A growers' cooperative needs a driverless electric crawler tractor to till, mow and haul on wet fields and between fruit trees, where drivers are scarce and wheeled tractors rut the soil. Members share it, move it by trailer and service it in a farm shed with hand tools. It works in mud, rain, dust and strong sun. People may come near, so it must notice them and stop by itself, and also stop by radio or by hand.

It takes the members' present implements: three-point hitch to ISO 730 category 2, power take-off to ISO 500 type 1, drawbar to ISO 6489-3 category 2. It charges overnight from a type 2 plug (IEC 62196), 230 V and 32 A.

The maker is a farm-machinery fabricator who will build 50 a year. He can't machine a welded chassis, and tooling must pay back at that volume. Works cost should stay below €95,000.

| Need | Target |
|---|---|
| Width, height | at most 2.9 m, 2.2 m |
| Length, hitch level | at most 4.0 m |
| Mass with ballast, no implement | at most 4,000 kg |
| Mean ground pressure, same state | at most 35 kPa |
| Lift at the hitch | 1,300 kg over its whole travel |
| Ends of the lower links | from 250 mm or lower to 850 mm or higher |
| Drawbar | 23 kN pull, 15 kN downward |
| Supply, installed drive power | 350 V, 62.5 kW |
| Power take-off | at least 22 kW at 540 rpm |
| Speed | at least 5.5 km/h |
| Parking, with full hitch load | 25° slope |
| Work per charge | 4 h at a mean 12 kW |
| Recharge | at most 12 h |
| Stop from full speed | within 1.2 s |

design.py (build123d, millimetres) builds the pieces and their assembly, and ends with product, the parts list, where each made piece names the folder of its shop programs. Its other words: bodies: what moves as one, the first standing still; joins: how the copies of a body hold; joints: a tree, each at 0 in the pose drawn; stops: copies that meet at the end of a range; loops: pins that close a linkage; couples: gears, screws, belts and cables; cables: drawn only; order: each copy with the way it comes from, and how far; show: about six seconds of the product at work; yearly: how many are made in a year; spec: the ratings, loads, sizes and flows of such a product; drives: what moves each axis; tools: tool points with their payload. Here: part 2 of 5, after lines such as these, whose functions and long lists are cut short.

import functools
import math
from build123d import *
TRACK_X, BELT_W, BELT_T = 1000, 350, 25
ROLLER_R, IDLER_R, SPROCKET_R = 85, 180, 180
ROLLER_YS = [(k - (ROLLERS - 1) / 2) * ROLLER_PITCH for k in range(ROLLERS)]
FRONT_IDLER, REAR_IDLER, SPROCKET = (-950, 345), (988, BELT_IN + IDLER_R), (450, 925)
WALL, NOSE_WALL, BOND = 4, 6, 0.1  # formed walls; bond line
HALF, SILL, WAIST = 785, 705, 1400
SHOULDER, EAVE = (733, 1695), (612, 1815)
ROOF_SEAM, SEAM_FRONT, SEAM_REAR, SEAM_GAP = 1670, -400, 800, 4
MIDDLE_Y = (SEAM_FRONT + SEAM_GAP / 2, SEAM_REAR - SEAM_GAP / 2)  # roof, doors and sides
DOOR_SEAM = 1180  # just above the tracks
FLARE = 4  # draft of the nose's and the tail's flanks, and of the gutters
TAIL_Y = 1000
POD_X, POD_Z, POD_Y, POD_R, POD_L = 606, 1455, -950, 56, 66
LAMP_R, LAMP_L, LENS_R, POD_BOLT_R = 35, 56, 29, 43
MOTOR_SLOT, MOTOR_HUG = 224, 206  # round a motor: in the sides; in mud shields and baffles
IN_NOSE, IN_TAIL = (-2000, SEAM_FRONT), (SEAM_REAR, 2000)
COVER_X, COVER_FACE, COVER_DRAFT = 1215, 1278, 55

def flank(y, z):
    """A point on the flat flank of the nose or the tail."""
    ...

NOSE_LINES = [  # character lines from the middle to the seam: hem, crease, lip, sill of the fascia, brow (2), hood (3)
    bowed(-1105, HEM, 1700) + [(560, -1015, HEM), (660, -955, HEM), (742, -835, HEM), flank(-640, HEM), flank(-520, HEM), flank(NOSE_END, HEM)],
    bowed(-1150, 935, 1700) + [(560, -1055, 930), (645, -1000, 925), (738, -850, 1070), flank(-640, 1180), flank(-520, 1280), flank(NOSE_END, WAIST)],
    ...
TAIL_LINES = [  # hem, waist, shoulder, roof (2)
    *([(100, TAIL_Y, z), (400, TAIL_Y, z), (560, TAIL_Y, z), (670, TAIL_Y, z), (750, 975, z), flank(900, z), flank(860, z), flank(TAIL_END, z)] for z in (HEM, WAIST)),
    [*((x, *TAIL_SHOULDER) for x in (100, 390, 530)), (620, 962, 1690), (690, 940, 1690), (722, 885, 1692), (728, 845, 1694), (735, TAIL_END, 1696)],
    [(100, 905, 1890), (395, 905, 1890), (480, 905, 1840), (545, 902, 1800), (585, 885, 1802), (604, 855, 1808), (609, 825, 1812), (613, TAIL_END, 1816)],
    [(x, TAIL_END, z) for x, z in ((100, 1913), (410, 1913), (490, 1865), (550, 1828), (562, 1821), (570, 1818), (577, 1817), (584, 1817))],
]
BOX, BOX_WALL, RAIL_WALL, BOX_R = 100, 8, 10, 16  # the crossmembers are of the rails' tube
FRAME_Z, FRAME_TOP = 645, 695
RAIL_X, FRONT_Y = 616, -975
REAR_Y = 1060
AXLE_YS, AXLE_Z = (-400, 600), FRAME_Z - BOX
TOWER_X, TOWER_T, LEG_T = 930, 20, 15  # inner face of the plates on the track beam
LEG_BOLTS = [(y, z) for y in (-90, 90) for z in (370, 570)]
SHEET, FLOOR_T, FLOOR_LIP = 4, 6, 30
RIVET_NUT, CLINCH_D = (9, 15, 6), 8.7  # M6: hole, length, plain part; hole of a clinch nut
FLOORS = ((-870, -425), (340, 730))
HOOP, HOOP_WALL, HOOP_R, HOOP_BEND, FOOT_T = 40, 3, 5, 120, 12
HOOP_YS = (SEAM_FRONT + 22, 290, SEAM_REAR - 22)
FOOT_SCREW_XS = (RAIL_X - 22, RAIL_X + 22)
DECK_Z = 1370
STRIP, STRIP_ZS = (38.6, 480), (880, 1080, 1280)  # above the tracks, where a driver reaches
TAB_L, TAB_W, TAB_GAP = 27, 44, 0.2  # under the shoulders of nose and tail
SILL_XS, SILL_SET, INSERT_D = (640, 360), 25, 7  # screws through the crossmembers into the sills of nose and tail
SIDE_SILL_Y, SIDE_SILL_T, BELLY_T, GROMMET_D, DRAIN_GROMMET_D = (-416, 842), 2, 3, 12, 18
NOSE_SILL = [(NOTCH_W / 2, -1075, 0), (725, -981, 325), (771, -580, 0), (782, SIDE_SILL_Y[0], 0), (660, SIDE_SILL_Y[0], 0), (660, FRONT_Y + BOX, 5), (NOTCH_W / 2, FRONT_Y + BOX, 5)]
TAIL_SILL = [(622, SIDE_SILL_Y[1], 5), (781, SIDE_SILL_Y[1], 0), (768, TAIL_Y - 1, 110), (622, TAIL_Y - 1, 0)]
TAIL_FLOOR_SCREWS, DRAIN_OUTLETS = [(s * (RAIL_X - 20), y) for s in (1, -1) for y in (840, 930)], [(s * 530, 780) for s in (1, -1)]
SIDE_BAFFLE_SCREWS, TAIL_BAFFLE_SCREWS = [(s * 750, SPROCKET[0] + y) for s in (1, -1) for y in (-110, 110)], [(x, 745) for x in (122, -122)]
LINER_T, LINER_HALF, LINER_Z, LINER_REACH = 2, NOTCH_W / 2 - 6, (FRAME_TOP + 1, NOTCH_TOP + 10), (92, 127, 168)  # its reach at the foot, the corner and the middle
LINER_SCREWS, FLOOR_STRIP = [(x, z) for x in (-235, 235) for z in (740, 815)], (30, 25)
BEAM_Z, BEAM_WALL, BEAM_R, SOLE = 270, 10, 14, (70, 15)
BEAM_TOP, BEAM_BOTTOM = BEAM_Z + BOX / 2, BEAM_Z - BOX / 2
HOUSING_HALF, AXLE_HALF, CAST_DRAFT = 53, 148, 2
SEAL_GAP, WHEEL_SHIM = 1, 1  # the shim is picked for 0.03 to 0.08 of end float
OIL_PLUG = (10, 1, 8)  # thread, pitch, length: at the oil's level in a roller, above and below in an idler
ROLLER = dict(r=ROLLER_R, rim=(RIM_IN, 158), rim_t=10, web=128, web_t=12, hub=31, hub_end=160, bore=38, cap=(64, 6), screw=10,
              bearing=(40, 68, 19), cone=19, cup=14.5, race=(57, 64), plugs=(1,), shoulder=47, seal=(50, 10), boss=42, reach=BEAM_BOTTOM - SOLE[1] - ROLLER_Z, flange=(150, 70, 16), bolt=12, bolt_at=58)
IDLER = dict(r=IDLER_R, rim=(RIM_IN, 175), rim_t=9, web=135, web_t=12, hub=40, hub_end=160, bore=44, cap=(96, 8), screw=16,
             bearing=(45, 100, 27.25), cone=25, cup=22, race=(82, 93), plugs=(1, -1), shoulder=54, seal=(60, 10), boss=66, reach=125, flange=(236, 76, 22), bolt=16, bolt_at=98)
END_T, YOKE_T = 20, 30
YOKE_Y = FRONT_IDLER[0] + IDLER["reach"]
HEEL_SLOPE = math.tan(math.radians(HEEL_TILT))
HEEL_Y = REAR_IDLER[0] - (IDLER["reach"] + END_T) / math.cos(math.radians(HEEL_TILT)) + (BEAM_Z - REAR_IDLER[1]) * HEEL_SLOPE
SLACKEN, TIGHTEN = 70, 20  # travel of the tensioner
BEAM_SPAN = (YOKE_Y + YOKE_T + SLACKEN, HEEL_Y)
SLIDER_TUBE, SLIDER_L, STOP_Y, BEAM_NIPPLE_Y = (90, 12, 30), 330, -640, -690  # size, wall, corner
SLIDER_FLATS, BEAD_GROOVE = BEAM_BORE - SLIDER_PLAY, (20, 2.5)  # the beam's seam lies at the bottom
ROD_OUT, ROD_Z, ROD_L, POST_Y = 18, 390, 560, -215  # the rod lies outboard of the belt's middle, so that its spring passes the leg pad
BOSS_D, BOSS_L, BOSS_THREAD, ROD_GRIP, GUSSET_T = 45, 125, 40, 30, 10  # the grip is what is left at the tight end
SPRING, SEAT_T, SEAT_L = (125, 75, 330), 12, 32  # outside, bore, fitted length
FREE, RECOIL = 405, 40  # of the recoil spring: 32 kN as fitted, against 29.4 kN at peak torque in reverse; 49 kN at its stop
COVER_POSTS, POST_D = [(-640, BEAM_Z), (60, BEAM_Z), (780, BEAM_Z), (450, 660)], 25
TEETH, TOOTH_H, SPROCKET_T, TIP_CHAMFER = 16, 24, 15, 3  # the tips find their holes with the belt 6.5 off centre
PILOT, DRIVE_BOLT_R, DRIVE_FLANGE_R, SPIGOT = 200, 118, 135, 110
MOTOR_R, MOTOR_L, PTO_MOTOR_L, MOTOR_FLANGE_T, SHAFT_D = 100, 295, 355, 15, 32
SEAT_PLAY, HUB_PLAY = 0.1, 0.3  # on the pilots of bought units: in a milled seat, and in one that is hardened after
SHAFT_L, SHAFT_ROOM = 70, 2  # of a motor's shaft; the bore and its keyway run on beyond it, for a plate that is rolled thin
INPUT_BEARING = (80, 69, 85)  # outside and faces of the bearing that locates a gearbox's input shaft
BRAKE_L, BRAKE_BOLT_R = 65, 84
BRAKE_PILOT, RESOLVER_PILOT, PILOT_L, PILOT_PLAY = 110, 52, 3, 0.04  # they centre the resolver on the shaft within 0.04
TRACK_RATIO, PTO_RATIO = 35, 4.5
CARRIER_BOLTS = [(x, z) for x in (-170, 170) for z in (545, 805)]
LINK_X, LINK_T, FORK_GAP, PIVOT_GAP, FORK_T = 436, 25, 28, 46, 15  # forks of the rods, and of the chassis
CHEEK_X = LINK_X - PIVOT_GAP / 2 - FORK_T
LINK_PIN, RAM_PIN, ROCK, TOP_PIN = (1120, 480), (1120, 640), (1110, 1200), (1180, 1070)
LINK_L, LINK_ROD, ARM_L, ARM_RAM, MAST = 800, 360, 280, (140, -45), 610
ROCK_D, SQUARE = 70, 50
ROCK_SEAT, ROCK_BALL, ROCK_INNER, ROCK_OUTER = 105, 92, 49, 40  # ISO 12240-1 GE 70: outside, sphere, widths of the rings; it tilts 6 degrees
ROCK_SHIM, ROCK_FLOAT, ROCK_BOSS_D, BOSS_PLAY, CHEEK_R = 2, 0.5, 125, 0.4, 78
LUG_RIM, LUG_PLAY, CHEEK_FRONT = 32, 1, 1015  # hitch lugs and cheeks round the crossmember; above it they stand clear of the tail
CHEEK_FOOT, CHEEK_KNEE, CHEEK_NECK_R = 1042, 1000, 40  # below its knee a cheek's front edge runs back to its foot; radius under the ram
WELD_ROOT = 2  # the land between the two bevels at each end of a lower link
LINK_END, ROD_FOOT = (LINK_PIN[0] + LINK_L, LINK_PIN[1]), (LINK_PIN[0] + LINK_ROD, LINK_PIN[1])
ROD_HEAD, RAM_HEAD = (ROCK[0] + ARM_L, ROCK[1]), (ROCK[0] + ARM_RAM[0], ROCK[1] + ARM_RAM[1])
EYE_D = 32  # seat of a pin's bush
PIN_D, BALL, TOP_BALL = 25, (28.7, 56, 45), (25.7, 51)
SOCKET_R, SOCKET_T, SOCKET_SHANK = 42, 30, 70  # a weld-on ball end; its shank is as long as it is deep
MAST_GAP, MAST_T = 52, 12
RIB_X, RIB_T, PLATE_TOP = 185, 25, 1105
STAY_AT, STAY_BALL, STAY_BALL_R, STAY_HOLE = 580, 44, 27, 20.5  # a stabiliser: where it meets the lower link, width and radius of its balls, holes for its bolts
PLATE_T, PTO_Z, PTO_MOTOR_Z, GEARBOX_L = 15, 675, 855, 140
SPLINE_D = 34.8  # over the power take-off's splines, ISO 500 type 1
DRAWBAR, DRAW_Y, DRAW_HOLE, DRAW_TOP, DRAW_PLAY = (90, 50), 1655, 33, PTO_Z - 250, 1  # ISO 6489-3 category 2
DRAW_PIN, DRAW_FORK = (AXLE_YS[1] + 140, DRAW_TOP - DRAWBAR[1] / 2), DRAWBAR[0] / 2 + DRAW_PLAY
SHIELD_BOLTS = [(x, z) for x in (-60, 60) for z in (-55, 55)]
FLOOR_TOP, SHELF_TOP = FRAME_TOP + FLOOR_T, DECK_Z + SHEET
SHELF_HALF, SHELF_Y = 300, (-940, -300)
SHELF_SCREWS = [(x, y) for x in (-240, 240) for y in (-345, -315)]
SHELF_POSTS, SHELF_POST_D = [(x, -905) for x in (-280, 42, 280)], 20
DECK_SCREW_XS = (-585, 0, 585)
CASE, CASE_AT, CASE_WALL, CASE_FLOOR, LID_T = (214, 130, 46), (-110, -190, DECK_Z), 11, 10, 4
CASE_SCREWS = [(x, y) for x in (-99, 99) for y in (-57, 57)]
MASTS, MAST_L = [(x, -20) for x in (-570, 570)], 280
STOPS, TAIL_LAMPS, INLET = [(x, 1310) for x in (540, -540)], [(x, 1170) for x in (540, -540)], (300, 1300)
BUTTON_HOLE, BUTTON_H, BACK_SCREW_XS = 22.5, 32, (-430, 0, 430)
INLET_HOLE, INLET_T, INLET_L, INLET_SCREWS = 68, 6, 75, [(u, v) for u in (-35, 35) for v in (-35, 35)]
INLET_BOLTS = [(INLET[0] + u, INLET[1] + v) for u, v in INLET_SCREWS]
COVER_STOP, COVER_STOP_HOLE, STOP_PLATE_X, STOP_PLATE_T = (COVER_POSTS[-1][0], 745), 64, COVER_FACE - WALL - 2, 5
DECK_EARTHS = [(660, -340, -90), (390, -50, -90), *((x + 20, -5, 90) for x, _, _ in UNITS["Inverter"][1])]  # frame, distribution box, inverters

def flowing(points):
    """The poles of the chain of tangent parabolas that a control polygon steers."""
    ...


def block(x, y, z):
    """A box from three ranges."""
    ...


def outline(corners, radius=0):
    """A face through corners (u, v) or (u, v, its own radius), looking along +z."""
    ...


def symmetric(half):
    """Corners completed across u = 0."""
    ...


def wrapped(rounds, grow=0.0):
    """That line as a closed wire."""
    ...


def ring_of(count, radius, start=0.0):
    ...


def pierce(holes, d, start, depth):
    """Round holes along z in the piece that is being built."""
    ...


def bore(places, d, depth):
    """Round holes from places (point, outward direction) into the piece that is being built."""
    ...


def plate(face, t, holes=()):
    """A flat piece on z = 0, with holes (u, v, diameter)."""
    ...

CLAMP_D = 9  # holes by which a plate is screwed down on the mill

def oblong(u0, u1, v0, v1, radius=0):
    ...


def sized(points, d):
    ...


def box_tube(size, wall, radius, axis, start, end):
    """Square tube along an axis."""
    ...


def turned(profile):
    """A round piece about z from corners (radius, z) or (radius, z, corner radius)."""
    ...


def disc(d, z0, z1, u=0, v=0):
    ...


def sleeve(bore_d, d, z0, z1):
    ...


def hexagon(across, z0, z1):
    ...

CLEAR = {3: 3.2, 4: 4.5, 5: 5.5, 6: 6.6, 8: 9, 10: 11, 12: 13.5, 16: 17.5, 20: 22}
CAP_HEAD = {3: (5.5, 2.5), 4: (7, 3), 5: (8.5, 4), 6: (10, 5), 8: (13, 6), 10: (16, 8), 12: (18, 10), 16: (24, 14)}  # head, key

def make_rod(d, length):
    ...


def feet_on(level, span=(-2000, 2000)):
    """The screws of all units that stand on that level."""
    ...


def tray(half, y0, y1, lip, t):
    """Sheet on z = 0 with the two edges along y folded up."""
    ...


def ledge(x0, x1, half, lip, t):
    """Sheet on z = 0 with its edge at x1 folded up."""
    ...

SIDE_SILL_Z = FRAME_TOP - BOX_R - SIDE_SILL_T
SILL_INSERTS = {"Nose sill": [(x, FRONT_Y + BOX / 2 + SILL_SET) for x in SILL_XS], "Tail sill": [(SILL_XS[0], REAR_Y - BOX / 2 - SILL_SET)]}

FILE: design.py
RADAR_INSERTS = {sill: [(x, y) for x, y in feet_on(SILL, span) if x > 0] for sill, span in zip(SILL_INSERTS, (IN_NOSE, IN_TAIL))}


def make_sill(name, edge):
    return plate(outline(edge), SILL - FRAME_TOP, sized(SILL_INSERTS[name] + RADAR_INSERTS[name], INSERT_D))


def make_nose_sill():
    return make_sill("Nose sill", NOSE_SILL)


def make_tail_sill():
    return make_sill("Tail sill", TAIL_SILL)


# ================================================================ what shuts the bay against dirt
TAIL_FLOOR_SPAN, TAIL_FLOOR_LIPS = (FLOORS[1][1] + 1, TAIL_Y - WALL - 3), (FLOOR_LIP, 70)  # front and rear
TAIL_FLOOR_HALF, TAIL_FLOOR_WINGS = RAIL_X - BOX / 2 + 2, (HOOP_YS[2] + 38, REAR_Y - BOX + BOX_R, -RAIL_X, RAIL_X)
PTO_SADDLE = (PTO_MOTOR_Z - FRAME_TOP, 2 * DRIVE_FLANGE_R + 4)  # height and diameter: the motor's flange passes over the rear lip
TAIL_BAFFLE_Y = TAIL_FLOOR_SPAN[1] - BELLY_T
BAFFLE_NUT_L = SILL - SIDE_SILL_Z - SIDE_SILL_T
SIDE_BAFFLE = (HALF - 50, HALF - WALL - 2, MOTOR_SLOT / 2 + 10, SPROCKET[1] - 20 - SILL, BELLY_T)
SIDE_SADDLE = (SPROCKET[1] - SILL, MOTOR_HUG)


def make_tail_floor():
    """From the rear floor to the tail's skin; its y runs across the machine."""
    (front, rear), (low, high), t = TAIL_FLOOR_SPAN, TAIL_FLOOR_LIPS, BELLY_T
    local = lambda points: [(y, -x) for x, y in points]
    with BuildPart() as floor:
        with BuildSketch(Plane.XZ):
            add(outline([(front, low), (front, 0, 2 * t), (rear, 0, 2 * t), (rear, high), (rear - t, high), (rear - t, t, t), (front + t, t, t), (front + t, low)]))
        extrude(amount=TAIL_FLOOR_HALF, both=True)
        add(plate(oblong(*TAIL_FLOOR_WINGS), t))
        pierce(local(TAIL_FLOOR_SCREWS), CLEAR[8], 0, t)
        pierce(local(DRAIN_OUTLETS), DRAIN_GROMMET_D, 0, t)
        bore([((rear, 0, PTO_SADDLE[0]), (1, 0, 0))], PTO_SADDLE[1], t)
        bore([((rear, x, z - FRAME_TOP), (1, 0, 0)) for x, z in TAIL_BAFFLE_SCREWS], CLINCH_D, t)
    return floor.part


def make_tail_baffle():
    """It fills the tail's notch under the motor."""
    face = oblong(-DRIVE_FLANGE_R - 5, DRIVE_FLANGE_R + 5, FRAME_TOP + FLOOR_LIP + 2, PTO_MOTOR_Z, 5) - Pos(0, PTO_MOTOR_Z) * Face(Wire.make_circle(MOTOR_HUG / 2))
    return plate(face, BELLY_T, sized(TAIL_BAFFLE_SCREWS, CLEAR[6]))


def make_side_baffle():
    """It fills the side's slot under a traction motor. It stands on two long nuts, so that it slides out over the sill's lip."""
    with BuildPart() as baffle:
        add(ledge(*SIDE_BAFFLE))
        bore([((SIDE_BAFFLE[1], 0, SIDE_SADDLE[0]), (1, 0, 0))], SIDE_SADDLE[1], BELLY_T)
        pierce([(x, y - SPROCKET[0]) for x, y in SIDE_BAFFLE_SCREWS if x > 0], CLEAR[6], 0, BELLY_T)
    return baffle.part


LINER_TAB, LINER_RIDGE = LINER_HALF - 3 * LINER_T, LINER_Z[1] - 3 * LINER_T  # where its roof and its walls end
LINER_ROOF = [(LINER_TAB, LINER_REACH[1], 0), (0, LINER_REACH[2], 1600), (-LINER_TAB, LINER_REACH[1], 0)]  # the free edges follow the nose
LINER_WALL = [(LINER_Z[0], LINER_REACH[0]), (LINER_RIDGE, LINER_REACH[1])]


def make_notch_liner():
    """A hood behind the ballast pad, which walls the nose's notch off from the bay."""
    t, half, (low, top) = LINER_T, LINER_HALF, LINER_Z
    with BuildPart() as liner:
        add(tray(half, low, LINER_RIDGE, 3 * t, t))
        with BuildSketch(Plane.YZ):
            add(outline([(low, 0), (top, 0, 2 * t), (top, 3 * t), (top - t, 3 * t), (top - t, t, t), (low, t)]))
        extrude(amount=LINER_TAB, both=True)
        with BuildSketch(Plane.YZ.offset(-half), Plane.YZ.offset(half - t)):
            add(outline([(low, 3 * t), *LINER_WALL, (LINER_RIDGE, 3 * t)]))
        extrude(amount=t)
        with BuildSketch(Plane.XZ.offset(-top)):
            add(outline([(LINER_TAB, 3 * t), *LINER_ROOF, (-LINER_TAB, 3 * t)]))
        extrude(amount=t)
        pierce(LINER_SCREWS, CLEAR[6], 0, t)
        pierce([bolt for bolt in CARRIER_BOLTS if bolt[1] > low], CLEAR[20], 0, t)
    return liner.part


def make_floor_strip():
    """Between the front crossmember and the front floor's fold."""
    with BuildPart() as strip:
        Box(2 * RAIL_X - BOX - 20, *FLOOR_STRIP, align=(Align.CENTER, Align.MIN, Align.MAX))
    return strip.part


# ================================================================ hoops and deck
BODY_CORNERS = [Vector(HALF, FRAME_TOP + FOOT_T), Vector(HALF, WAIST), Vector(SHOULDER), Vector(EAVE), Vector(0, EAVE[1])]
BODY_NORMALS = [(b - a).normalized().rotate(Axis.Z, -90) for a, b in zip(BODY_CORNERS, BODY_CORNERS[1:])]
HOOP_HALF = [c - (m + n) * ((WALL + HOOP / 2) / (1 + m.dot(n))) for c, m, n in zip(BODY_CORNERS, BODY_NORMALS[:1] + BODY_NORMALS, BODY_NORMALS)]
HOOP_PATH = symmetric([(p.X, p.Y) for p in HOOP_HALF])
HOOP_INSIDE = HALF - WALL - HOOP


def on_body(band, z, ys, depth=0):
    """Screw places on both sides of the body, on that band of its section."""
    a, b, n = BODY_CORNERS[band], BODY_CORNERS[band + 1], BODY_NORMALS[band]
    p = a + (b - a) * ((z - a.Y) / (b.Y - a.Y)) - n * depth
    return [((s * p.X, y, p.Y), (s * n.X, 0, n.Y)) for s in (1, -1) for y in ys]


def on_flank(y, z):
    """Screw places on both flanks of the nose or the tail."""
    x, a = flank(y, z)[0], math.radians(FLARE)
    return [((s * x, y, z), (s * math.cos(a), math.copysign(math.sin(a), y), 0)) for s in (1, -1)]


def on_shoulder(lines, wall, hoop_face):
    """Screw places on both sides, half way between two character lines and a tab's length from a hoop's face."""
    low, high = (flowing(line)[-3:] for line in lines)
    t = 0.5
    for step in range(2, 20):
        a, b = (p * (1 - t) ** 2 + q * (2 * t * (1 - t)) + r * t ** 2 for p, q, r in (low, high))
        run = sum(((q - p) * (1 - t) + (r - q) * t for p, q, r in (low, high)), Vector())
        point, n = (a + b) / 2, run.cross(b - a).normalized() * math.copysign(1, run.Y)
        reach = TAB_L * math.hypot(n.X, n.Z) + (wall + TAB_GAP + SHEET) * abs(n.Y)
        t += math.copysign(0.5 ** step, abs(point.Y) - abs(hoop_face) - reach)
    return [((s * point.X, point.Y, point.Z), (s * n.X, n.Y, n.Z)) for s in (1, -1)]


def on_front(lines, k):
    """A place half way between two character lines, in the middle of their k-th arc."""
    arcs = [flowing(line)[2 * k:2 * k + 3] for line in lines]
    a, b = ((p + q * 2 + r) / 4 for p, q, r in arcs)
    run = sum((r - p for p, _, r in arcs), Vector())
    return (a + b) / 2, run.cross(b - a).normalized()


HOOP_HOLES = ((0, 920), (0, DOOR_SEAM - 30), (0, DOOR_SEAM + 45), (1, ROOF_SEAM - 45), (2, 1750))  # band, height
SIDE_SCREWS = on_body(*HOOP_HOLES[0], HOOP_YS[::2]) + on_body(*HOOP_HOLES[1], HOOP_YS)
DOOR_SCREWS = on_body(*HOOP_HOLES[2], HOOP_YS) + on_body(*HOOP_HOLES[3], HOOP_YS)
ROOF_SCREWS = on_body(*HOOP_HOLES[4], HOOP_YS)
STRIP_YS = (SEAM_FRONT - 25, SEAM_REAR + 25)
NOSE_SCREWS, TAIL_SCREWS = ([p for z in STRIP_ZS for p in on_flank(y, z)] for y in STRIP_YS)
HOOD_SCREWS, CROWN_SCREWS = on_shoulder(NOSE_LINES[5:7], NOSE_WALL, MIDDLE_Y[0]), on_shoulder(TAIL_LINES[2:4], WALL, MIDDLE_Y[1])
BACK_SCREWS = [((x, TAIL_Y, STOPS[0][1]), (0, 1, 0)) for x in BACK_SCREW_XS]
NOSE_STOP = on_front(NOSE_LINES[1:3], 1)  # a stop button beside the number plate
PANEL_SCREWS, SHELL_SCREWS = SIDE_SCREWS + ROOF_SCREWS, NOSE_SCREWS + HOOD_SCREWS + TAIL_SCREWS + CROWN_SCREWS + BACK_SCREWS
POD_SCREWS = [((x + u, POD_Y, POD_Z + v), (0, -1, 0)) for x in (POD_X, -POD_X) for u, v in ring_of(3, POD_BOLT_R, 90)]


def make_hoop():
    with BuildPart() as hoop:
        with BuildLine(Plane.XZ) as path:
            FilletPolyline(*HOOP_PATH, radius=HOOP_BEND)
        with BuildSketch(Plane((HOOP_PATH[0][0], 0, HOOP_PATH[0][1]))):
            RectangleRounded(HOOP, HOOP, HOOP_R)
            RectangleRounded(HOOP - 2 * HOOP_WALL, HOOP - 2 * HOOP_WALL, HOOP_R - HOOP_WALL, mode=Mode.SUBTRACT)
        sweep(path=path.line)
        bore([p for band, z in HOOP_HOLES for p in on_body(band, z, [0], WALL)], RIVET_NUT[0], HOOP_WALL + 1)
    return hoop.part


def make_hoop_foot():
    return plate(oblong(RAIL_X - 45, HALF - WALL - 5, -36, 36, 6), FOOT_T, [(x, 0, CLEAR[8]) for x in FOOT_SCREW_XS])


def make_deck_bearer():
    with BuildPart() as bearer:
        add(box_tube(HOOP, HOOP_WALL, HOOP_R, Axis.X, -HOOP_INSIDE, HOOP_INSIDE))
        bore([((x, 0, HOOP / 2), (0, 0, 1)) for x in DECK_SCREW_XS], RIVET_NUT[0], HOOP_WALL + 1)
    return bearer.part


def make_panel_strip():
    return plate(oblong(-12, STRIP[0] - 12, -STRIP[1] / 2, STRIP[1] / 2), SHEET, [(0, z - STRIP_ZS[1], RIVET_NUT[0]) for z in STRIP_ZS])


def make_shoulder_tab():
    return plate(oblong(-12, TAB_L, -TAB_W / 2, TAB_W / 2), SHEET, [(0, 0, RIVET_NUT[0])])


DECK_TRAY, SHELF_TRAY = (HOOP_INSIDE - 30, HOOP_YS[0] - HOOP / 2, HOOP_YS[1] + HOOP / 2, 35, SHEET), (SHELF_HALF, *SHELF_Y, 45, SHEET)
DECK_SCREWS = [(x, y) for x in DECK_SCREW_XS for y in HOOP_YS[:2]]
DECK_NUTS = feet_on(DECK_Z, DECK_TRAY[1:3]) + SHELF_SCREWS + [(CASE_AT[0] + u, CASE_AT[1] + v) for u, v in CASE_SCREWS] + [earth[:2] for earth in DECK_EARTHS]
TAIL_LEDGE = (HOOP_YS[2] - HOOP / 2, TAIL_Y - WALL, 605, 125, SHEET)
LEDGE_SCREWS, LEDGE_NUTS = [(x, HOOP_YS[2]) for x in DECK_SCREW_XS], feet_on(DECK_Z, TAIL_LEDGE[:2])


def make_deck():
    with BuildPart() as deck:
        add(tray(*DECK_TRAY))
        pierce(DECK_SCREWS, CLEAR[6], 0, SHEET)
        pierce(MASTS, CLEAR[10], 0, SHEET)
        pierce(DECK_NUTS, CLINCH_D, 0, SHEET)
    return deck.part


def make_sensor_shelf():
    with BuildPart() as shelf:
        add(tray(*SHELF_TRAY))
        pierce(SHELF_SCREWS, CLEAR[6], 0, SHEET)
        pierce(SHELF_POSTS, CLEAR[8], 0, SHEET)
        pierce([(0, HOOP_YS[0])], 16, 0, SHEET)
        pierce(feet_on(SHELF_TOP), CLINCH_D, 0, SHEET)
    return shelf.part


def make_shelf_post():
    with BuildPart() as post:
        add(disc(SHELF_POST_D, 0, DECK_Z - FRAME_TOP))
        bore([((0, 0, DECK_Z - FRAME_TOP), (0, 0, 1))], 8, 22)
    return post.part


def make_tail_shelf():
    """Its flange hangs down behind the tail's skin and carries the stop buttons and the inlet; its y runs across the machine."""
    local = lambda points: [(y, x) for x, y in points]
    flange = lambda points: [((TAIL_LEDGE[1], x, DECK_Z - z), (1, 0, 0)) for x, z in points]
    with BuildPart() as shelf:
        add(ledge(*TAIL_LEDGE))
        pierce(local(LEDGE_SCREWS), CLEAR[6], 0, SHEET)
        pierce(local(LEDGE_NUTS), CLINCH_D, 0, SHEET)
        for points, d in ((STOPS, BUTTON_HOLE), ([INLET], INLET_HOLE), (INLET_BOLTS, CLINCH_D), ([p[::2] for p, _ in BACK_SCREWS], RIVET_NUT[0])):
            bore(flange(points), d, SHEET)
    return shelf.part


def make_antenna_mast():
    with BuildPart() as mast:
        add(disc(POST_D, 0, MAST_L))
        bore([((0, 0, 0), (0, 0, -1)), ((0, 0, MAST_L), (0, 0, 1))], 10, 26)
    return mast.part


# ================================================================ track frame
BEAM_NIPPLES = [((s * BOX / 2, BEAM_NIPPLE_Y, 0), (s, 0, 0)) for s in (1, -1)]


def make_track_beam():
    with BuildPart() as beam:
        add(box_tube(BOX, BEAM_WALL, BEAM_R, Axis.Y, BEAM_SPAN[0], HEEL_Y + BOX / 2))
        split(bisect_by=Plane((0, HEEL_Y, 0), z_dir=(0, -1, HEEL_SLOPE)))
        bore([((0, STOP_Y, BOX / 2), (0, 0, 1))], 10, BEAM_WALL + 1)
        bore(BEAM_NIPPLES, 6, BEAM_WALL + 1)
    return beam.part


def make_sole_plate():
    return plate(oblong(-SOLE[0] / 2, SOLE[0] / 2, BEAM_SPAN[0] + 10, -BEAM_SPAN[0] - 10), SOLE[1], [(0, y + s * ROLLER["bolt_at"], ROLLER["bolt"]) for y in ROLLER_YS for s in (-1, 1)])


def idler_taps(z):
    return [(0, z + s * IDLER["bolt_at"], IDLER["bolt"]) for s in (-1, 1)]


def make_heel_plate():
    return plate(oblong(-BOX / 2, BOX / 2, -123, 123, 8), END_T, idler_taps(0))


def make_gusset():
    length, height, toe = 110, 40, 10
    return plate(outline([(0, 0), (length, 0), (length, toe), (toe - height * HEEL_SLOPE, height), (-height * HEEL_SLOPE, height)]), GUSSET_T)


def make_leg_pad():
    return plate(oblong(-125, 125, BEAM_Z - 26, 620, 20), TOWER_T, sized(LEG_BOLTS, 20))


DRIVE_BOLTS = ring_of(12, DRIVE_BOLT_R, 15)  # in turn, one goes through the motor's flange and one holds the reducer alone
TOWER_CLAMPS = [(SPROCKET[0] + u, SPROCKET[1] + v) for u, v in ((-125, -130), (125, -130), (-135, -290), (200, -290))]


def make_drive_tower():
    (y, z), low = SPROCKET, BEAM_Z - 26
    face = outline([(y - 180, low, 20), (AXLE_YS[1] + 135, low, 20), (AXLE_YS[1] + 135, 640, 100), (y + 105, z + 143, 130), (y - 143, z + 143, 130), (y - 180, 600, 200)])
    holes = [(y, z, PILOT + SEAT_PLAY), *((y + u, z + v, CLEAR[16]) for u, v in DRIVE_BOLTS), *((AXLE_YS[1] + u, v, 20) for u, v in LEG_BOLTS), *sized(TOWER_CLAMPS, CLAMP_D)]
    return plate(face - oblong(y - 120, y - 10, 390, 590, 40), TOWER_T, holes)


def make_spring_post():
    half = BOX / 2 + GUSSET_T
    return plate(oblong(-half, half, BEAM_TOP, ROD_Z + 55, 3), END_T, [(ROD_OUT, ROD_Z, 20.5)])


def make_post_gusset():  # one on each side of the beam
    return plate(outline([(0, -60), (130, -60), (130, 0), (12, 115), (0, 115)]), GUSSET_T)


def make_cover_post(start):
    length = COVER_FACE - WALL - start
    with BuildPart() as post:
        add(disc(POST_D, 0, length))
        bore([((0, 0, length), (0, 0, 1))], 10, 26)
    return post.part


def make_short_cover_post():
    return make_cover_post(TRACK_X + BOX / 2)


def make_long_cover_post():
    return make_cover_post(TOWER_X + TOWER_T)


def make_stop_plate():
    """It carries a stop button behind the track cover."""
    return plate(Face(wrapped([(*COVER_STOP, 36), (*COVER_POSTS[-1], 24)])), STOP_PLATE_T, [(*COVER_STOP, BUTTON_HOLE), (*COVER_POSTS[-1], POST_D + 0.2)])


STOP_SLOT = (STOP_Y - SLACKEN - 1, STOP_Y + TIGHTEN - 1, 12)  # from, to, width


def make_slider():
    span, (width, depth) = (YOKE_Y + YOKE_T, YOKE_Y + YOKE_T + SLIDER_L), BEAD_GROOVE
    with BuildPart() as slider:
        add(box_tube(*SLIDER_TUBE, Axis.Y, *span))
        Box(SLIDER_FLATS, 3000, SLIDER_FLATS, mode=Mode.INTERSECT)
        add(block((-width / 2, width / 2), span, (-SLIDER_FLATS / 2, depth - SLIDER_FLATS / 2)), mode=Mode.SUBTRACT)
        with BuildSketch(Plane.XY.offset(SLIDER_FLATS / 2)):
            SlotCenterPoint((0, sum(STOP_SLOT[:2]) / 2), (0, STOP_SLOT[1]), STOP_SLOT[2])
        extrude(amount=-SLIDER_TUBE[1], mode=Mode.SUBTRACT)
    return slider.part


def make_yoke_plate():
    return plate(oblong(-BOX / 2, BOX / 2, BEAM_BOTTOM - 2, FRONT_IDLER[1] + 123, 8), YOKE_T, idler_taps(FRONT_IDLER[1]))


def make_yoke_boss():
    """The tension rod's nut, with room behind its thread for the rod's end."""
    with BuildPart() as boss:
        add(disc(BOSS_D, 0, BOSS_L))
        pierce([(0, 0)], 20, 0, BOSS_L)
        pierce([(0, 0)], CLEAR[20], 0, BOSS_L - BOSS_THREAD)
    return boss.part


SEAT_R, SPIGOT_R = 59, SPRING[1] / 2 - 0.5
SEAT_PROFILE = [(10.25, 0), (SEAT_R - 0.5, 0), (SEAT_R, 0.5), (SEAT_R, SEAT_T), (SPIGOT_R, SEAT_T), (SPIGOT_R, SEAT_L - 2), (SPIGOT_R - 2, SEAT_L), (10.25, SEAT_L)]
STOP_TUBE = (23, 35, SPRING[2] - 2 * (SEAT_L - SEAT_T) - RECOIL)  # bore, outside, length: the seats meet it before the coils close


def make_spring_seat():
    return turned(SEAT_PROFILE)


def make_stop_tube():
    return sleeve(*STOP_TUBE[:2], 0, STOP_TUBE[2])


def make_recoil_spring():  # eleven coils, closed and ground, drawn as a tube
    return sleeve(SPRING[1], SPRING[0], 0, SPRING[2])


# ================================================================ rollers and idlers: z along the axle, 0 in the middle of the belt
def bearing_z(wheel):
    """The back faces of a bearing's cup and cone; its seal lies beyond."""
    outer = HOUSING_HALF - wheel["seal"][1] - SEAL_GAP
    return outer - wheel["bearing"][2], outer


def cone_z(wheel):
    """The cone's small face, which stops on the axle's shoulder or the shim, and its back face."""
    outer = bearing_z(wheel)[1]
    return outer - wheel["cone"], outer

def oil_holes(wheel):
    """They lead into the room between the two bearings."""
    return [((s * wheel["boss"], 0, 0), (s, 0, 0)) for s in wheel["plugs"]]


def bracket_casting(wheel, stock=0):
    """Boss, web and flange as cast, parted on z = 0."""
    (length, width, t), reach, boss = wheel["flange"], wheel["reach"], wheel["boss"]
    with BuildPart() as casting:
        with BuildSketch():
            Circle(boss)
        extrude(amount=HOUSING_HALF + stock, both=True, taper=CAST_DRAFT)
        with BuildSketch():
            add(oblong(-length / 2, length / 2, reach - t - 2.5, reach + 2.5 + stock, 4))
        extrude(amount=width / 2, both=True, taper=CAST_DRAFT)
        with BuildSketch():
            add(outline([(-0.8 * boss, 0), (0.8 * boss, 0), (boss, reach - t / 2), (-boss, reach - t / 2)]))
        extrude(amount=0.3 * width, both=True, taper=CAST_DRAFT)
        fillet(casting.edges(Select.NEW), 3)
    return casting.part


def make_bracket(wheel):
    seat, inner, reach, t = wheel["bearing"][1], bearing_z(wheel)[0], wheel["reach"], wheel["flange"][2]
    with BuildPart() as bracket:
        add(bracket_casting(wheel))
        add(block((-200, 200), (reach, reach + 10), (-60, 60)), mode=Mode.SUBTRACT)
        pierce([(0, 0)], seat - 6, -HOUSING_HALF, 2 * HOUSING_HALF)
        for s in (-1, 1):
            add(turned([(0, s * inner), (seat / 2, s * inner), (seat / 2, s * (HOUSING_HALF - 0.8)), (seat / 2 + 0.8, s * HOUSING_HALF), (0, s * HOUSING_HALF)]), mode=Mode.SUBTRACT)
            bore([((s * wheel["bolt_at"], reach, 0), (0, 1, 0))], CLEAR[wheel["bolt"]], t + 3)
            bore([((s * wheel["bolt_at"], reach - t, 0), (0, -1, 0))], 2 * wheel["bolt"], 0)
        bore(oil_holes(wheel), OIL_PLUG[0], wheel["boss"])
    return bracket.part


def make_roller_bracket():
    return make_bracket(ROLLER)


def make_idler_bracket():
    return make_bracket(IDLER)


CENTRE_SINK = 1


def axle_profile(wheel):
    """One half, from the end to the middle: drum seat (s6, 0.05 tight), bearing seat (k6), shoulder."""
    drum, seat, (inner, outer) = wheel["bore"] / 2 + 0.025, wheel["bearing"][0] / 2 + 0.005, (z - WHEEL_SHIM / 2 for z in cone_z(wheel))
    return [(drum - 1, AXLE_HALF), (drum, AXLE_HALF - 1), (drum, outer), (seat, outer - 2), (seat, inner), (wheel["shoulder"] / 2, inner)]


def axle_hole(wheel):
    return 2 * wheel["screw"] + 16


def make_axle(wheel):
    mouth = wheel["screw"] / 2
    half = [(0, AXLE_HALF - mouth - CENTRE_SINK), (mouth + CENTRE_SINK, AXLE_HALF)] + axle_profile(wheel)
    with BuildPart() as axle:
        add(turned(half + [(r, -z) for r, z in reversed(half)]))
        bore([((0, 0, s * AXLE_HALF), (0, 0, s)) for s in (-1, 1)], wheel["screw"], axle_hole(wheel))
    return axle.part


def make_roller_axle():
    return make_axle(ROLLER)


def make_idler_axle():
    return make_axle(IDLER)


def drum_profile(wheel, stock=0, tread=None):
    """Hub, web and rim of a drum as cast, parted in the web. tread: the stock on a tread that is turned, or None if it stays as cast."""
    slope, (z0, z1), web, t = math.tan(math.radians(CAST_DRAFT)), wheel["rim"], wheel["web"], wheel["web_t"] / 2
    hub, inside, start, end = wheel["hub"], wheel["r"] - wheel["rim_t"] - 2, bearing_z(wheel)[1] - stock, wheel["hub_end"] + stock
    crown = [(wheel["r"] + (tread or 0) - (0 if tread == 0 else abs(z - web) * slope * 0.6), z) for z in ((z0, z1) if tread == 0 else (z0, web, z1))]
    return [(0, start), (hub - (web - t - start) * slope, start), (hub, web - t, 6), (inside, web - t, 6), (inside + (web - t - z0) * slope, z0), *crown,
            (inside + (z1 - web - t) * slope, z1), (inside, web + t, 6), (hub, web + t, 6), (hub - (end - web - t) * slope, end), (0, end)]


NOSE_Z = HOUSING_HALF + 2  # the hub is cut down to the seal's diameter up to here


def make_drum(wheel, tread):
    start, end, r = bearing_z(wheel)[1], wheel["hub_end"], wheel["bore"] / 2
    with BuildPart() as drum:
        add(turned(drum_profile(wheel, tread=tread)))
        add(turned([(wheel["seal"][0] / 2 - 0.6, start), (wheel["hub"], start), (wheel["hub"], NOSE_Z), (wheel["seal"][0] / 2, NOSE_Z), (wheel["seal"][0] / 2, start + 0.6)]), mode=Mode.SUBTRACT)
        add(turned([(0, start), (r + 0.5, start), (r, start + 0.5), (r, end), (0, end)]), mode=Mode.SUBTRACT)
    return drum.part


def make_roller_drum():
    return make_drum(ROLLER, 0)


DRAINS = ring_of(6, 140)


def make_idler_drum():
    with BuildPart() as drum:
        add(make_drum(IDLER, None))
        pierce(DRAINS, CLAMP_D, IDLER["web"] - IDLER["web_t"], 2 * IDLER["web_t"])
    return drum.part


def make_hub_cap(wheel):
    return plate(Face(Wire.make_circle(wheel["cap"][0] / 2)), wheel["cap"][1], [(0, 0, CLEAR[wheel["screw"]])])


def make_roller_cap():
    return make_hub_cap(ROLLER)


def make_idler_cap():
    return make_hub_cap(IDLER)


def race_r(wheel, z):
    small, large = wheel["race"]
    return (small + (large - small) * z / wheel["bearing"][2]) / 2


def make_inner_ring(wheel):  # ISO 355
    """Cone and rollers; the two bearings of a wheel stand back to back."""
    d, _, width = wheel["bearing"]
    start = width - wheel["cone"]
    return turned([(d / 2, start), (race_r(wheel, start), start), (race_r(wheel, width), width), (d / 2, width)])


def make_outer_ring(wheel):  # ISO 355
    d, width = wheel["bearing"][1], wheel["cup"]
    return turned([(race_r(wheel, 0) + 0.1, 0), (d / 2, 0), (d / 2, width), (race_r(wheel, width) + 0.1, width)])


def make_oil_plug():  # DIN 906
    d, _, length = OIL_PLUG
    with BuildPart() as plug:
        add(make_rod(d, length))
        add(hexagon(d / 2, -length / 2, 0), mode=Mode.SUBTRACT)
    return plug.part


def make_wheel_shim(wheel):  # DIN 988
    return sleeve(wheel["bearing"][0] + 0.2, wheel["bearing"][0] + 10, 0, WHEEL_SHIM)


def make_shaft_seal(wheel):  # a cassette: its lips run behind a labyrinth on its own hardened sleeve, which grips the drum; drawn as one ring
    return sleeve(wheel["seal"][0], wheel["bearing"][1], 0, wheel["seal"][1])


# ================================================================ drives: z along the shaft, 0 on the motor's flange
KEY_SEAT = block((SHAFT_D / 2 - 5, SHAFT_D / 2 + 3.2), (-5, 5), (22, 62))
BRAKE_BOLTS, SPROCKET_BOLTS, PTO_BOLTS = ring_of(3, BRAKE_BOLT_R, 90), ring_of(8, DRIVE_BOLT_R), ring_of(12, DRIVE_BOLT_R)
TERMINAL_TOP = MOTOR_R + 45
REDUCER_Z = TOWER_T  # the reducer's flange lies on the tower's outer face
HUB_FACE = TRACK_X - SPROCKET_T / 2 - TOWER_X


def pilot(d):
    """The corners of a spigot that stands on z = 0."""
    return [(d / 2 - 0.5, PILOT_L), (d / 2, PILOT_L - 0.5), (d / 2, 0)]


def pilot_seat(d, z):
    """The recess that takes it, in a face at z."""
    r = (d + PILOT_PLAY) / 2
    return turned([(0, z), (r + 0.5, z), (r, z + 0.5), (r, z + PILOT_L + 0.5), (0, z + PILOT_L + 0.5)])


def make_motor_housing(length, bolts, d):
    with BuildPart() as housing:
        add(turned([(17.55, 10), (SPIGOT / 2 - 1, 10), (SPIGOT / 2, 9), (SPIGOT / 2, 0), (DRIVE_FLANGE_R, 0), (DRIVE_FLANGE_R, -MOTOR_FLANGE_T), (MOTOR_R, -MOTOR_FLANGE_T),
                    (MOTOR_R, -length, 4), (17.55, -length), (17.55, 25 - length), (86, 25 - length), (86, -25), (17.55, -25)]))
        add(block((-16, 16), (MOTOR_R - 8, TERMINAL_TOP), (5 - length, 115 - length)))  # terminals and coolant ports
        add(pilot_seat(BRAKE_PILOT, -length), mode=Mode.SUBTRACT)
        pierce(bolts[::2], CLEAR[d], -MOTOR_FLANGE_T, MOTOR_FLANGE_T)
        pierce(bolts[1::2], CAP_HEAD[d][0] + 2, -MOTOR_FLANGE_T, MOTOR_FLANGE_T)  # over the heads of the gearing's own screws, which clock the motor
        pierce(BRAKE_BOLTS, 8, -length, 18)
    return housing.part


def make_motor_stator(length):
    return turned([(56, -62), (60, -62), (60, -32, 8), (82, -32, 8), (82, -62), (86, -62), (86, 62 - length), (82, 62 - length), (82, 32 - length, 8), (60, 32 - length, 8), (60, 62 - length), (56, 62 - length)])


def make_motor_rotor(length, tail):
    with BuildPart() as rotor:
        add(turned([(0, SHAFT_L), (SHAFT_D / 2 - 1, SHAFT_L), (SHAFT_D / 2, SHAFT_L - 1), (SHAFT_D / 2, 11), (17.5, 11), (17.5, -25.1), (24, -25.1), (24, -62), (55, -62),
                    (55, 62 - length), (24, 62 - length), (24, 25.1 - length), (17.5, 25.1 - length), (17.5, -length), *tail]))
        add(KEY_SEAT, mode=Mode.SUBTRACT)
        if len(tail) > 1:
            add(Pos(0, 0, -length - 32) * block((SHAFT_D / 2 - 5, 20), (-5, 5), (0, 25)), mode=Mode.SUBTRACT)
    return rotor.part


def make_traction_rotor():
    end = -MOTOR_L - BRAKE_L
    return make_motor_rotor(MOTOR_L, [(SHAFT_D / 2, -MOTOR_L), (SHAFT_D / 2, end + 25), (8, end + 25), (8, end - 20), (0, end - 20)])


def make_brake():
    with BuildPart() as brake:
        add(turned([(20, PILOT_L), *pilot(BRAKE_PILOT), (95, 0), (95, -BRAKE_L, 3), (10, -BRAKE_L), (10, -42), (27, -42), (27, -26), (74, -26), (74, -13), (27, -13), (27, -5), (20, -5)]))
        add(pilot_seat(RESOLVER_PILOT, -BRAKE_L), mode=Mode.SUBTRACT)
        pierce(BRAKE_BOLTS, CLEAR[8], -BRAKE_L, BRAKE_L)
        pierce(ring_of(2, 34), 4, -BRAKE_L, 12)
    return brake.part


def make_brake_disc():
    with BuildPart() as friction:
        add(turned([(SHAFT_D / 2, -5.3), (26, -5.3), (26, -13.3), (73, -13.3), (73, -25.7), (26, -25.7), (26, -34), (SHAFT_D / 2, -34)]))
        add(block((0, SHAFT_D / 2 + 3.2), (-5, 5), (-34, 0)), mode=Mode.SUBTRACT)
    return friction.part


def make_resolver():
    with BuildPart() as resolver:
        add(turned([(15.5, PILOT_L), *pilot(RESOLVER_PILOT), (41, 0), (41, -4), (28, -4), (28, -30, 2), (0, -30), (0, -22), (15.5, -22)]))
        pierce(ring_of(2, 34), CLEAR[4], -4, 4)
    return resolver.part


def make_resolver_rotor():
    return sleeve(15.98, 30, -20, -2)


def input_shaft(end):
    """A gearbox's input, bored and keyed for the motor's shaft. Its locating bearing is drawn as a collar."""
    floor, (d, near, far) = SHAFT_L + SHAFT_ROOM, INPUT_BEARING
    with BuildPart() as shaft:
        add(turned([(SHAFT_D / 2 + 0.5, 12), (25, 12), (25, near), (d / 2, near), (d / 2, far), (18, far), (18, end), (0, end), (0, floor), (SHAFT_D / 2, floor), (SHAFT_D / 2, 12.5)]))
        add(block((0, SHAFT_D / 2 + 3.2), (-5, 5), (12, 63 + SHAFT_ROOM)), mode=Mode.SUBTRACT)
    return shaft.part


def input_seat():
    d, near, far = INPUT_BEARING
    return disc(d + 0.1, near - 0.1, far + 0.1)


def make_reducer_sun():
    return input_shaft(205)


def make_reducer_spindle():
    with BuildPart() as spindle:
        add(turned([(SPIGOT / 2 + 0.02, 2), (PILOT / 2 - 1, 2), (PILOT / 2, 3), (PILOT / 2, REDUCER_Z), (DRIVE_FLANGE_R, REDUCER_Z), (DRIVE_FLANGE_R, REDUCER_Z + 22), (70, REDUCER_Z + 22),
                    (70, 140), (18.05, 140), (18.05, 85.1), (25.05, 85.1), (25.05, 11), (SPIGOT / 2 + 0.02, 11)]))
        add(input_seat(), mode=Mode.SUBTRACT)
        pierce(DRIVE_BOLTS, 16, REDUCER_Z, 22)
    return spindle.part


def make_reducer_hub():
    with BuildPart() as hub:
        add(turned([(70.05, REDUCER_Z + 22.2), (DRIVE_FLANGE_R, REDUCER_Z + 22.2), (DRIVE_FLANGE_R, HUB_FACE), (PILOT / 2, HUB_FACE), (PILOT / 2, HUB_FACE + 24), (PILOT / 2 - 2, HUB_FACE + 26),
                    (PILOT / 2 - 2, 235, 10), (0, 235), (0, 205.2), (18.1, 205.2), (18.1, 140.2), (70.05, 140.2)]))
        pierce(SPROCKET_BOLTS, 12, REDUCER_Z, HUB_FACE - REDUCER_Z)
    return hub.part


SPROCKET_CLAMPS, TIP_R = ring_of(4, 152), SPROCKET_R + TOOTH_H


def sprocket_blank():
    flanks = [(SPROCKET_R - 2, -19, 6), (TIP_R, -7, 4), (TIP_R, 7, 4), (SPROCKET_R - 2, 19, 6)]
    teeth = outline([(u * c - v * s, u * s + v * c, r) for c, s in ring_of(TEETH, 1) for u, v, r in flanks])
    return plate(teeth, SPROCKET_T, [(0, 0, PILOT + HUB_PLAY), *sized(SPROCKET_BOLTS, CLEAR[12]), *sized(SPROCKET_CLAMPS, CLAMP_D)])


def make_sprocket():
    flat = TIP_R - TIP_CHAMFER
    with BuildPart() as sprocket:
        add(sprocket_blank())
        add(turned([(0, 0), (flat, 0), (flat + SPROCKET_T / 2, SPROCKET_T / 2), (flat, SPROCKET_T), (0, SPROCKET_T)]), mode=Mode.INTERSECT)
    return sprocket.part


PTO_DROP, GEARBOX_END = PTO_MOTOR_Z - PTO_Z, PLATE_T + GEARBOX_L
PTO_PINION = PTO_DROP / (1 + PTO_RATIO)  # pitch radius of 26 case-hardened teeth of module 2.5, against 117 on the wheel; the teeth aren't drawn
PTO_WHEEL, PTO_FACES, PTO_CASE_R, MESH_GAP = PTO_DROP - PTO_PINION, (95, 135), 175.5, 0.5  # 650 Nm put 4.4 kN on the teeth


def make_pto_gearbox():
    with BuildPart() as case:
        with BuildSketch(Plane.XY.offset(PLATE_T)):
            add(Face(wrapped([(0, 0, DRIVE_FLANGE_R), (0, -PTO_DROP, PTO_CASE_R)])))
        extrude(amount=GEARBOX_L, dir=(0, 0, 1))
        fillet(case.edges().group_by(Axis.Z)[-1], 10)
        add(disc(SPIGOT, 11, PLATE_T))
        add([disc(50.1, 11, 85.1), input_seat(), disc(36.1, 85, PTO_FACES[0]), disc(45.1, 60, GEARBOX_END, v=-PTO_DROP)], mode=Mode.SUBTRACT)
        for r, v in ((PTO_PINION, 0), (PTO_WHEEL, -PTO_DROP)):
            add(disc(2 * r + 2, PTO_FACES[0] - 0.2, PTO_FACES[1] + 0.2, v=v), mode=Mode.SUBTRACT)
        pierce(PTO_BOLTS, 12, PLATE_T, 26)
        pierce([(u, v - PTO_DROP) for u, v in SHIELD_BOLTS], 8, GEARBOX_END - 16, 16)
    return case.part


def make_pto_pinion():
    with BuildPart() as pinion:
        add([input_shaft(PTO_FACES[1]), disc(2 * (PTO_PINION - MESH_GAP), *PTO_FACES)])
    return pinion.part


def make_pto_shaft():  # ISO 500 type 1
    near, far = PTO_FACES
    with BuildPart() as shaft:
        add(turned([(0, 60.2), (22.5, 60.2), (22.5, near), (PTO_WHEEL, near), (PTO_WHEEL, far), (22.5, far), (22.5, GEARBOX_END + 12), (14.45, GEARBOX_END + 12), (14.45, GEARBOX_END + 88), (0, GEARBOX_END + 88)]))
        with BuildSketch(Plane.XY.offset(GEARBOX_END + 12)):
            with PolarLocations(15, 6):
                Rectangle(6, 8.6)
            Circle(SPLINE_D / 2, mode=Mode.INTERSECT)
        extrude(amount=76)
        with Locations((0, 0, GEARBOX_END + 50)):
            Torus(21.5, 6.8, mode=Mode.SUBTRACT)  # for the yoke's locking pin
    return shaft.part


PTO_SHIELD = (3, 125, 90, 120, 170)  # sheet, half width, half height of the sides, top, reach


def make_pto_shield():
    t, half, side, top, reach = PTO_SHIELD
    with BuildPart() as shield:
        with BuildSketch(Plane.XZ.offset(-side)):
            add(outline([(-half, reach), (-half, 0, 2 * t), (half, 0, 2 * t), (half, reach), (half - t, reach), (half - t, t, t), (t - half, t, t), (t - half, reach)]))
        extrude(amount=2 * side)
        with BuildSketch(Plane.YZ.offset(3 * t - half)):
            add(outline([(0, 0), (top, 0, 2 * t), (top, reach), (top - t, reach), (top - t, t, t), (0, t)]))
        extrude(amount=2 * half - 6 * t)
        pierce([(0, 0)], 70, 0, t)
        pierce(SHIELD_BOLTS, CLEAR[8], 0, t)
    return shield.part


# ================================================================ hitch
PLATE_CLAMPS = [(x, PTO_MOTOR_Z + v) for x in (-155, 155) for v in (-130, 130)]
ARM_CLAMPS, LINK_CLAMPS = [(85, 0), (205, -5)], [(u, 0) for u in (120, 260, 480, 680)]


FORK_EDGE = [(1170, 430, 45), (1170, 680, 35), (1092, 700, 15)]  # round the pins of link and ram


def collar_edge(foot):
    """From the foot of a cheek or lug on the crossmember's top, round the other three walls, to the fork."""
    front, low, top = REAR_Y - BOX - LUG_PLAY, FRAME_TOP - BOX, FRAME_TOP + LUG_PLAY
    seat = [(foot, top), (REAR_Y, top, BOX_R), (REAR_Y, low, BOX_R), (front, low, BOX_R), (front, top - BOX_R)]
    horn = [(front - LUG_RIM, top - BOX_R, 25), (front - LUG_RIM, low - 25, 40), (1085, FORK_EDGE[0][1], 45)]
    return seat + horn


def make_hitch_cheek():
    """A collar round the crossmember, welded on both faces. Its foot stands over the tube's rear wall, so that it doesn't pry at the top one."""
    (y, z), r, (*fork, neck) = ROCK, CHEEK_R, FORK_EDGE
    head = [(neck[0], 1072, 60), (y + r, z - 32, r - 2), (y + r, z + r, r - 2), (CHEEK_FRONT, z + r, r - 2)]
    face = outline([*fork, (*neck[:2], CHEEK_NECK_R), *head, (CHEEK_FRONT, CHEEK_KNEE, 200), *collar_edge(CHEEK_FOOT)])
    return plate(face, FORK_T, [(*LINK_PIN, PIN_D), (*RAM_PIN, PIN_D), (*ROCK, ROCK_BOSS_D + BOSS_PLAY)])


def make_hitch_lug():
    """A collar round all four walls of the crossmember, welded on both faces: the link's pull enters the tube as torsion."""
    top = FRAME_TOP + LUG_PLAY + LUG_RIM
    hook = [(FORK_EDGE[-1][0], top, 12), (CHEEK_FRONT, top, 25)]
    return plate(outline(FORK_EDGE + hook + collar_edge(CHEEK_FRONT)), FORK_T, sized((LINK_PIN, RAM_PIN), PIN_D))


def make_hitch_plate():
    low, sill = AXLE_Z - BOX / 2, DRAW_TOP - DRAWBAR[1]
    face = outline(symmetric([(85, sill - 42, 30), (140, low, 30), (CHEEK_X, low, 3), (CHEEK_X, PLATE_TOP, 3)]))
    face -= [*(oblong(s * 225, s * 360, 740, PLATE_TOP - 75, 40) for s in (-1, 1)), oblong(-DRAW_FORK, DRAW_FORK, sill, DRAW_TOP + DRAW_PLAY, DRAW_PLAY)]
    return plate(face, PLATE_T, [(0, PTO_MOTOR_Z, SPIGOT + SEAT_PLAY), *((u, PTO_MOTOR_Z + v, CLEAR[12]) for u, v in PTO_BOLTS), *sized(PLATE_CLAMPS, CLAMP_D)])


def make_hitch_rib():
    back = REAR_Y + PLATE_T
    return plate(outline([(back, 430, 10), (1175, 430, 45), (1200, 700, 200), (back + 30, PLATE_TOP), (back, PLATE_TOP)]), RIB_T, [(*LINK_PIN, STAY_HOLE)])


def make_hitch_flange():
    return plate(oblong(-CHEEK_X, CHEEK_X, REAR_Y - 40, REAR_Y + PLATE_T + 35, 3), PLATE_T)


def make_top_lug():
    y, z = TOP_PIN
    return plate(outline([(REAR_Y + PLATE_T, z - 55), (y + 35, z - 35, 30), (y + 35, z + 35, 30), (REAR_Y + PLATE_T, PLATE_TOP)]), MAST_T, [(y, z, TOP_BALL[0])])


def make_drawbar():  # section, hole, and their distances from the power take-off, to ISO 6489-3
    """It lies in the hitch plate's window and draws out when its pin is pulled."""
    (width, t), start = DRAWBAR, DRAW_PIN[0] - 40
    with BuildPart() as bar:
        with BuildSketch():
            add(oblong(-width / 2, width / 2, start, DRAW_Y))
            with Locations((0, DRAW_Y)):
                Circle(width / 2)
                Circle(DRAW_HOLE / 2, mode=Mode.SUBTRACT)
        extrude(amount=t / 2, both=True)
        bore([((width / 2, DRAW_PIN[0], 0), (1, 0, 0))], PIN_D, width)
    return bar.part


def make_drawbar_lug():
    (y, z), back, low = DRAW_PIN, AXLE_YS[1] + BOX / 2, AXLE_Z - BOX / 2
    wrap_round = [(back - BOX + BOX_R, low - 15, 5), (back - BOX + BOX_R, low), (back, low), (back, low + BOX - BOX_R), (back + 15, low + BOX - BOX_R, 5)]
    return plate(outline(wrap_round + [(y + 38, z + 30, 30), (y + 38, z - 34, 30), (y - 35, z - 34, 30)]), FORK_T, [(y, z, PIN_D)])


ROCK_HALF = LINK_X + LINK_T / 2
ROCK_SHOULDER, ROCK_END = ROCK_HALF - LINK_T, ROCK_HALF - 0.5  # the caps draw the arms against the shoulders


def make_rockshaft():  # squares in place of splines: the bar is too long for the lathe to relieve it for a hob
    with BuildPart() as shaft:
        Cylinder(ROCK_D / 2, 2 * ROCK_END, rotation=(0, 90, 0))
        with BuildSketch(Plane.YZ.offset(-ROCK_HALF), Plane.YZ.offset(ROCK_SHOULDER)):
            Circle(ROCK_D)
            Rectangle(SQUARE, SQUARE, mode=Mode.SUBTRACT)
        extrude(amount=LINK_T, mode=Mode.SUBTRACT)
        bore([((s * ROCK_END, 0, 0), (s, 0, 0)) for s in (-1, 1)], 16, 44)
    return shaft.part


BEARING_X = ROCK_SHOULDER - ROCK_FLOAT - ROCK_SHIM - ROCK_INNER / 2
BOSS_BACK, BOSS_MOUTH, BOSS_THROAT = -ROCK_OUTER / 2 - 6, ROCK_OUTER / 2 + 3, 99  # along the shaft from the bearing's middle; bore of the shoulder


def make_rock_boss():
    """The seat of a self-aligning bearing, so that the two cheeks need no boring in line."""
    r, seat, floor = ROCK_BOSS_D / 2, ROCK_SEAT / 2, -ROCK_OUTER / 2
    return turned([(BOSS_THROAT / 2, BOSS_BACK), (r, BOSS_BACK), (r, BOSS_MOUTH - 1), (r - 1, BOSS_MOUTH), (seat + 0.8, BOSS_MOUTH), (seat, BOSS_MOUTH - 0.8), (seat, floor), (BOSS_THROAT / 2, floor)])


def make_rock_inner_ring():
    with BuildPart() as ring:
        Sphere(ROCK_BALL / 2)
        add(sleeve(ROCK_D, ROCK_SEAT, -ROCK_INNER / 2, ROCK_INNER / 2), mode=Mode.INTERSECT)
    return ring.part


def make_rock_outer_ring():
    with BuildPart() as ring:
        Cylinder(ROCK_SEAT / 2, ROCK_OUTER)
        Sphere(ROCK_BALL / 2 + 0.05, mode=Mode.SUBTRACT)
    return ring.part


def make_rock_shim():  # DIN 988
    return sleeve(ROCK_D + 0.2, ROCK_D + 20, 0, ROCK_SHIM)


ARM_BORE, ARM_SQUARE = SQUARE + 1, SQUARE + 0.06


def bored_lift_arm():
    face = Face(wrapped([(0, 0, 60), (ARM_L, 0, 34), (*ARM_RAM, 34)]))
    return plate(face, LINK_T, [(0, 0, ARM_BORE), (ARM_L, 0, EYE_D), (*ARM_RAM, EYE_D), *sized(ARM_CLAMPS, CLAMP_D)])


def make_lift_arm():
    with BuildPart() as arm:
        add(bored_lift_arm())
        Box(ARM_SQUARE, ARM_SQUARE, 2 * LINK_T, mode=Mode.SUBTRACT)
    return arm.part


def lower_link_blank():
    front, rear, half = SOCKET_SHANK, LINK_L - SOCKET_SHANK, SOCKET_SHANK / 2
    face = outline([(front, -half), (LINK_ROD, -48, 500), (rear, -half), (rear, half), (LINK_ROD, 48, 500), (front, half)])
    return plate(face, LINK_T, [(LINK_ROD, 0, EYE_D), (STAY_AT, 0, STAY_HOLE), *sized(LINK_CLAMPS, CLAMP_D)])


LINK_BEVEL = (LINK_T - WELD_ROOT) / 2


def make_lower_link():
    """The blade between its two ball ends. Each end is bevelled from both faces for a full-penetration K weld, which fills the whole 25 x 70 section."""
    with BuildPart() as link:
        add(lower_link_blank())
        chamfer(link.edges().filter_by(Axis.Y), LINK_BEVEL)
    return link.part


EYE_HALF, EYE_IN, EYE_OUT = FORK_GAP / 2 - 0.5, PIN_D / 2 + 0.05, EYE_D / 2 + 0.04
EYE_PROFILE = [(EYE_IN, -EYE_HALF), (EYE_OUT, -EYE_HALF), (EYE_OUT, EYE_HALF - 0.8), (EYE_OUT - 0.4, EYE_HALF), (EYE_IN + 0.5, EYE_HALF), (EYE_IN, EYE_HALF - 0.5)]


def make_pin_bush():
    return turned(EYE_PROFILE)


def make_ball_socket():
    with BuildPart() as socket:
        with BuildSketch():
            Circle(SOCKET_R)
            Rectangle(SOCKET_SHANK, SOCKET_SHANK, align=(Align.MIN, Align.CENTER))
        extrude(amount=SOCKET_T / 2, both=True)
        Sphere(BALL[1] / 2 + 0.05, mode=Mode.SUBTRACT)
    return socket.part


def make_link_ball(d):
    with BuildPart() as ball:
        Sphere(BALL[1] / 2)
        add(sleeve(d, 2 * BALL[1], -BALL[2] / 2, BALL[2] / 2), mode=Mode.INTERSECT)
    return ball.part


def clevis(reach):
    """A rod's fork round a pin along x, which runs to z = reach."""
    with BuildPart() as fork:
        add(eye(FORK_GAP + 2 * FORK_T, 26, PIN_D, reach))
        Box(FORK_GAP, 60, 2 * (abs(reach) - 17), mode=Mode.SUBTRACT)
    return fork.part


def make_lift_rod():  # its turnbuckle moves the link's end 110 up or down, and its knuckle lets the link sway; drawn as set, in one piece
    length, fork = math.dist(ROD_FOOT, ROD_HEAD), 140
    knuckle = length - fork - 14
    with BuildPart() as rod:
        add([clevis(fork), Pos(0, 0, length) * clevis(-fork)])
        add(turned([(0, fork), (15, fork), (15, 205), (22, 215), (22, 500), (15, 510), (15, knuckle), (0, knuckle)]))
        add([hexagon(46, 335, 385), hexagon(46, 188, 203)])
        with Locations((0, 0, knuckle)):
            Cylinder(24, 48, rotation=(90, 0, 0))
            Cylinder(11, 58, rotation=(90, 0, 0))
    return rod.part


def pin_profile(d, grip, tail):
    """A shoulder pin from its thread's end to the head, which bears on z = 0."""
    return [(8.5, -grip - tail), (10, 1.5 - grip - tail), (10, -grip - RELIEF), (8.2, -grip - RELIEF), (8.2, -grip), (d / 2 - 0.8, -grip), (d / 2, 0.8 - grip), (d / 2, 0)]


PINS = {  # diameter, shoulder, M20 end
    "Hitch pin": (PIN_D - 0.06, FORK_GAP + 2 * FORK_T, 28), "Pivot pin": (PIN_D - 0.06, PIVOT_GAP + 2 * FORK_T, 28),
    "Drawbar pin": (PIN_D - 0.06, 2 * (DRAW_FORK + FORK_T), 28), "Top pin": (25.4, MAST_GAP + 2 * MAST_T, 28),
}
GREASED, GREASE_WAY, GREASE_D, GREASE_DEPTH, NIPPLE_THREAD = ("Hitch pin", "Pivot pin"), 5, 3, 39, 9
PIN_HEAD, RELIEF = (35, 12), 5


def make_pin(name):
    profile, (across, head) = pin_profile(*PINS[name]), PIN_HEAD
    with BuildPart() as pin:
        add(turned([(0, profile[0][1]), *profile, (0, 0)]))
        add(hexagon(across, 0, head))
        if name in GREASED:
            pierce([(0, 0)], GREASE_WAY, head - GREASE_DEPTH, GREASE_DEPTH)
            pierce([(0, 0)], 6, head - NIPPLE_THREAD, NIPPLE_THREAD)
            bore([((PIN_D / 2, 0, head - GREASE_DEPTH + GREASE_WAY), (1, 0, 0))], GREASE_D, PIN_D / 2)
    return pin.part


def make_hitch_pin():
    return make_pin("Hitch pin")
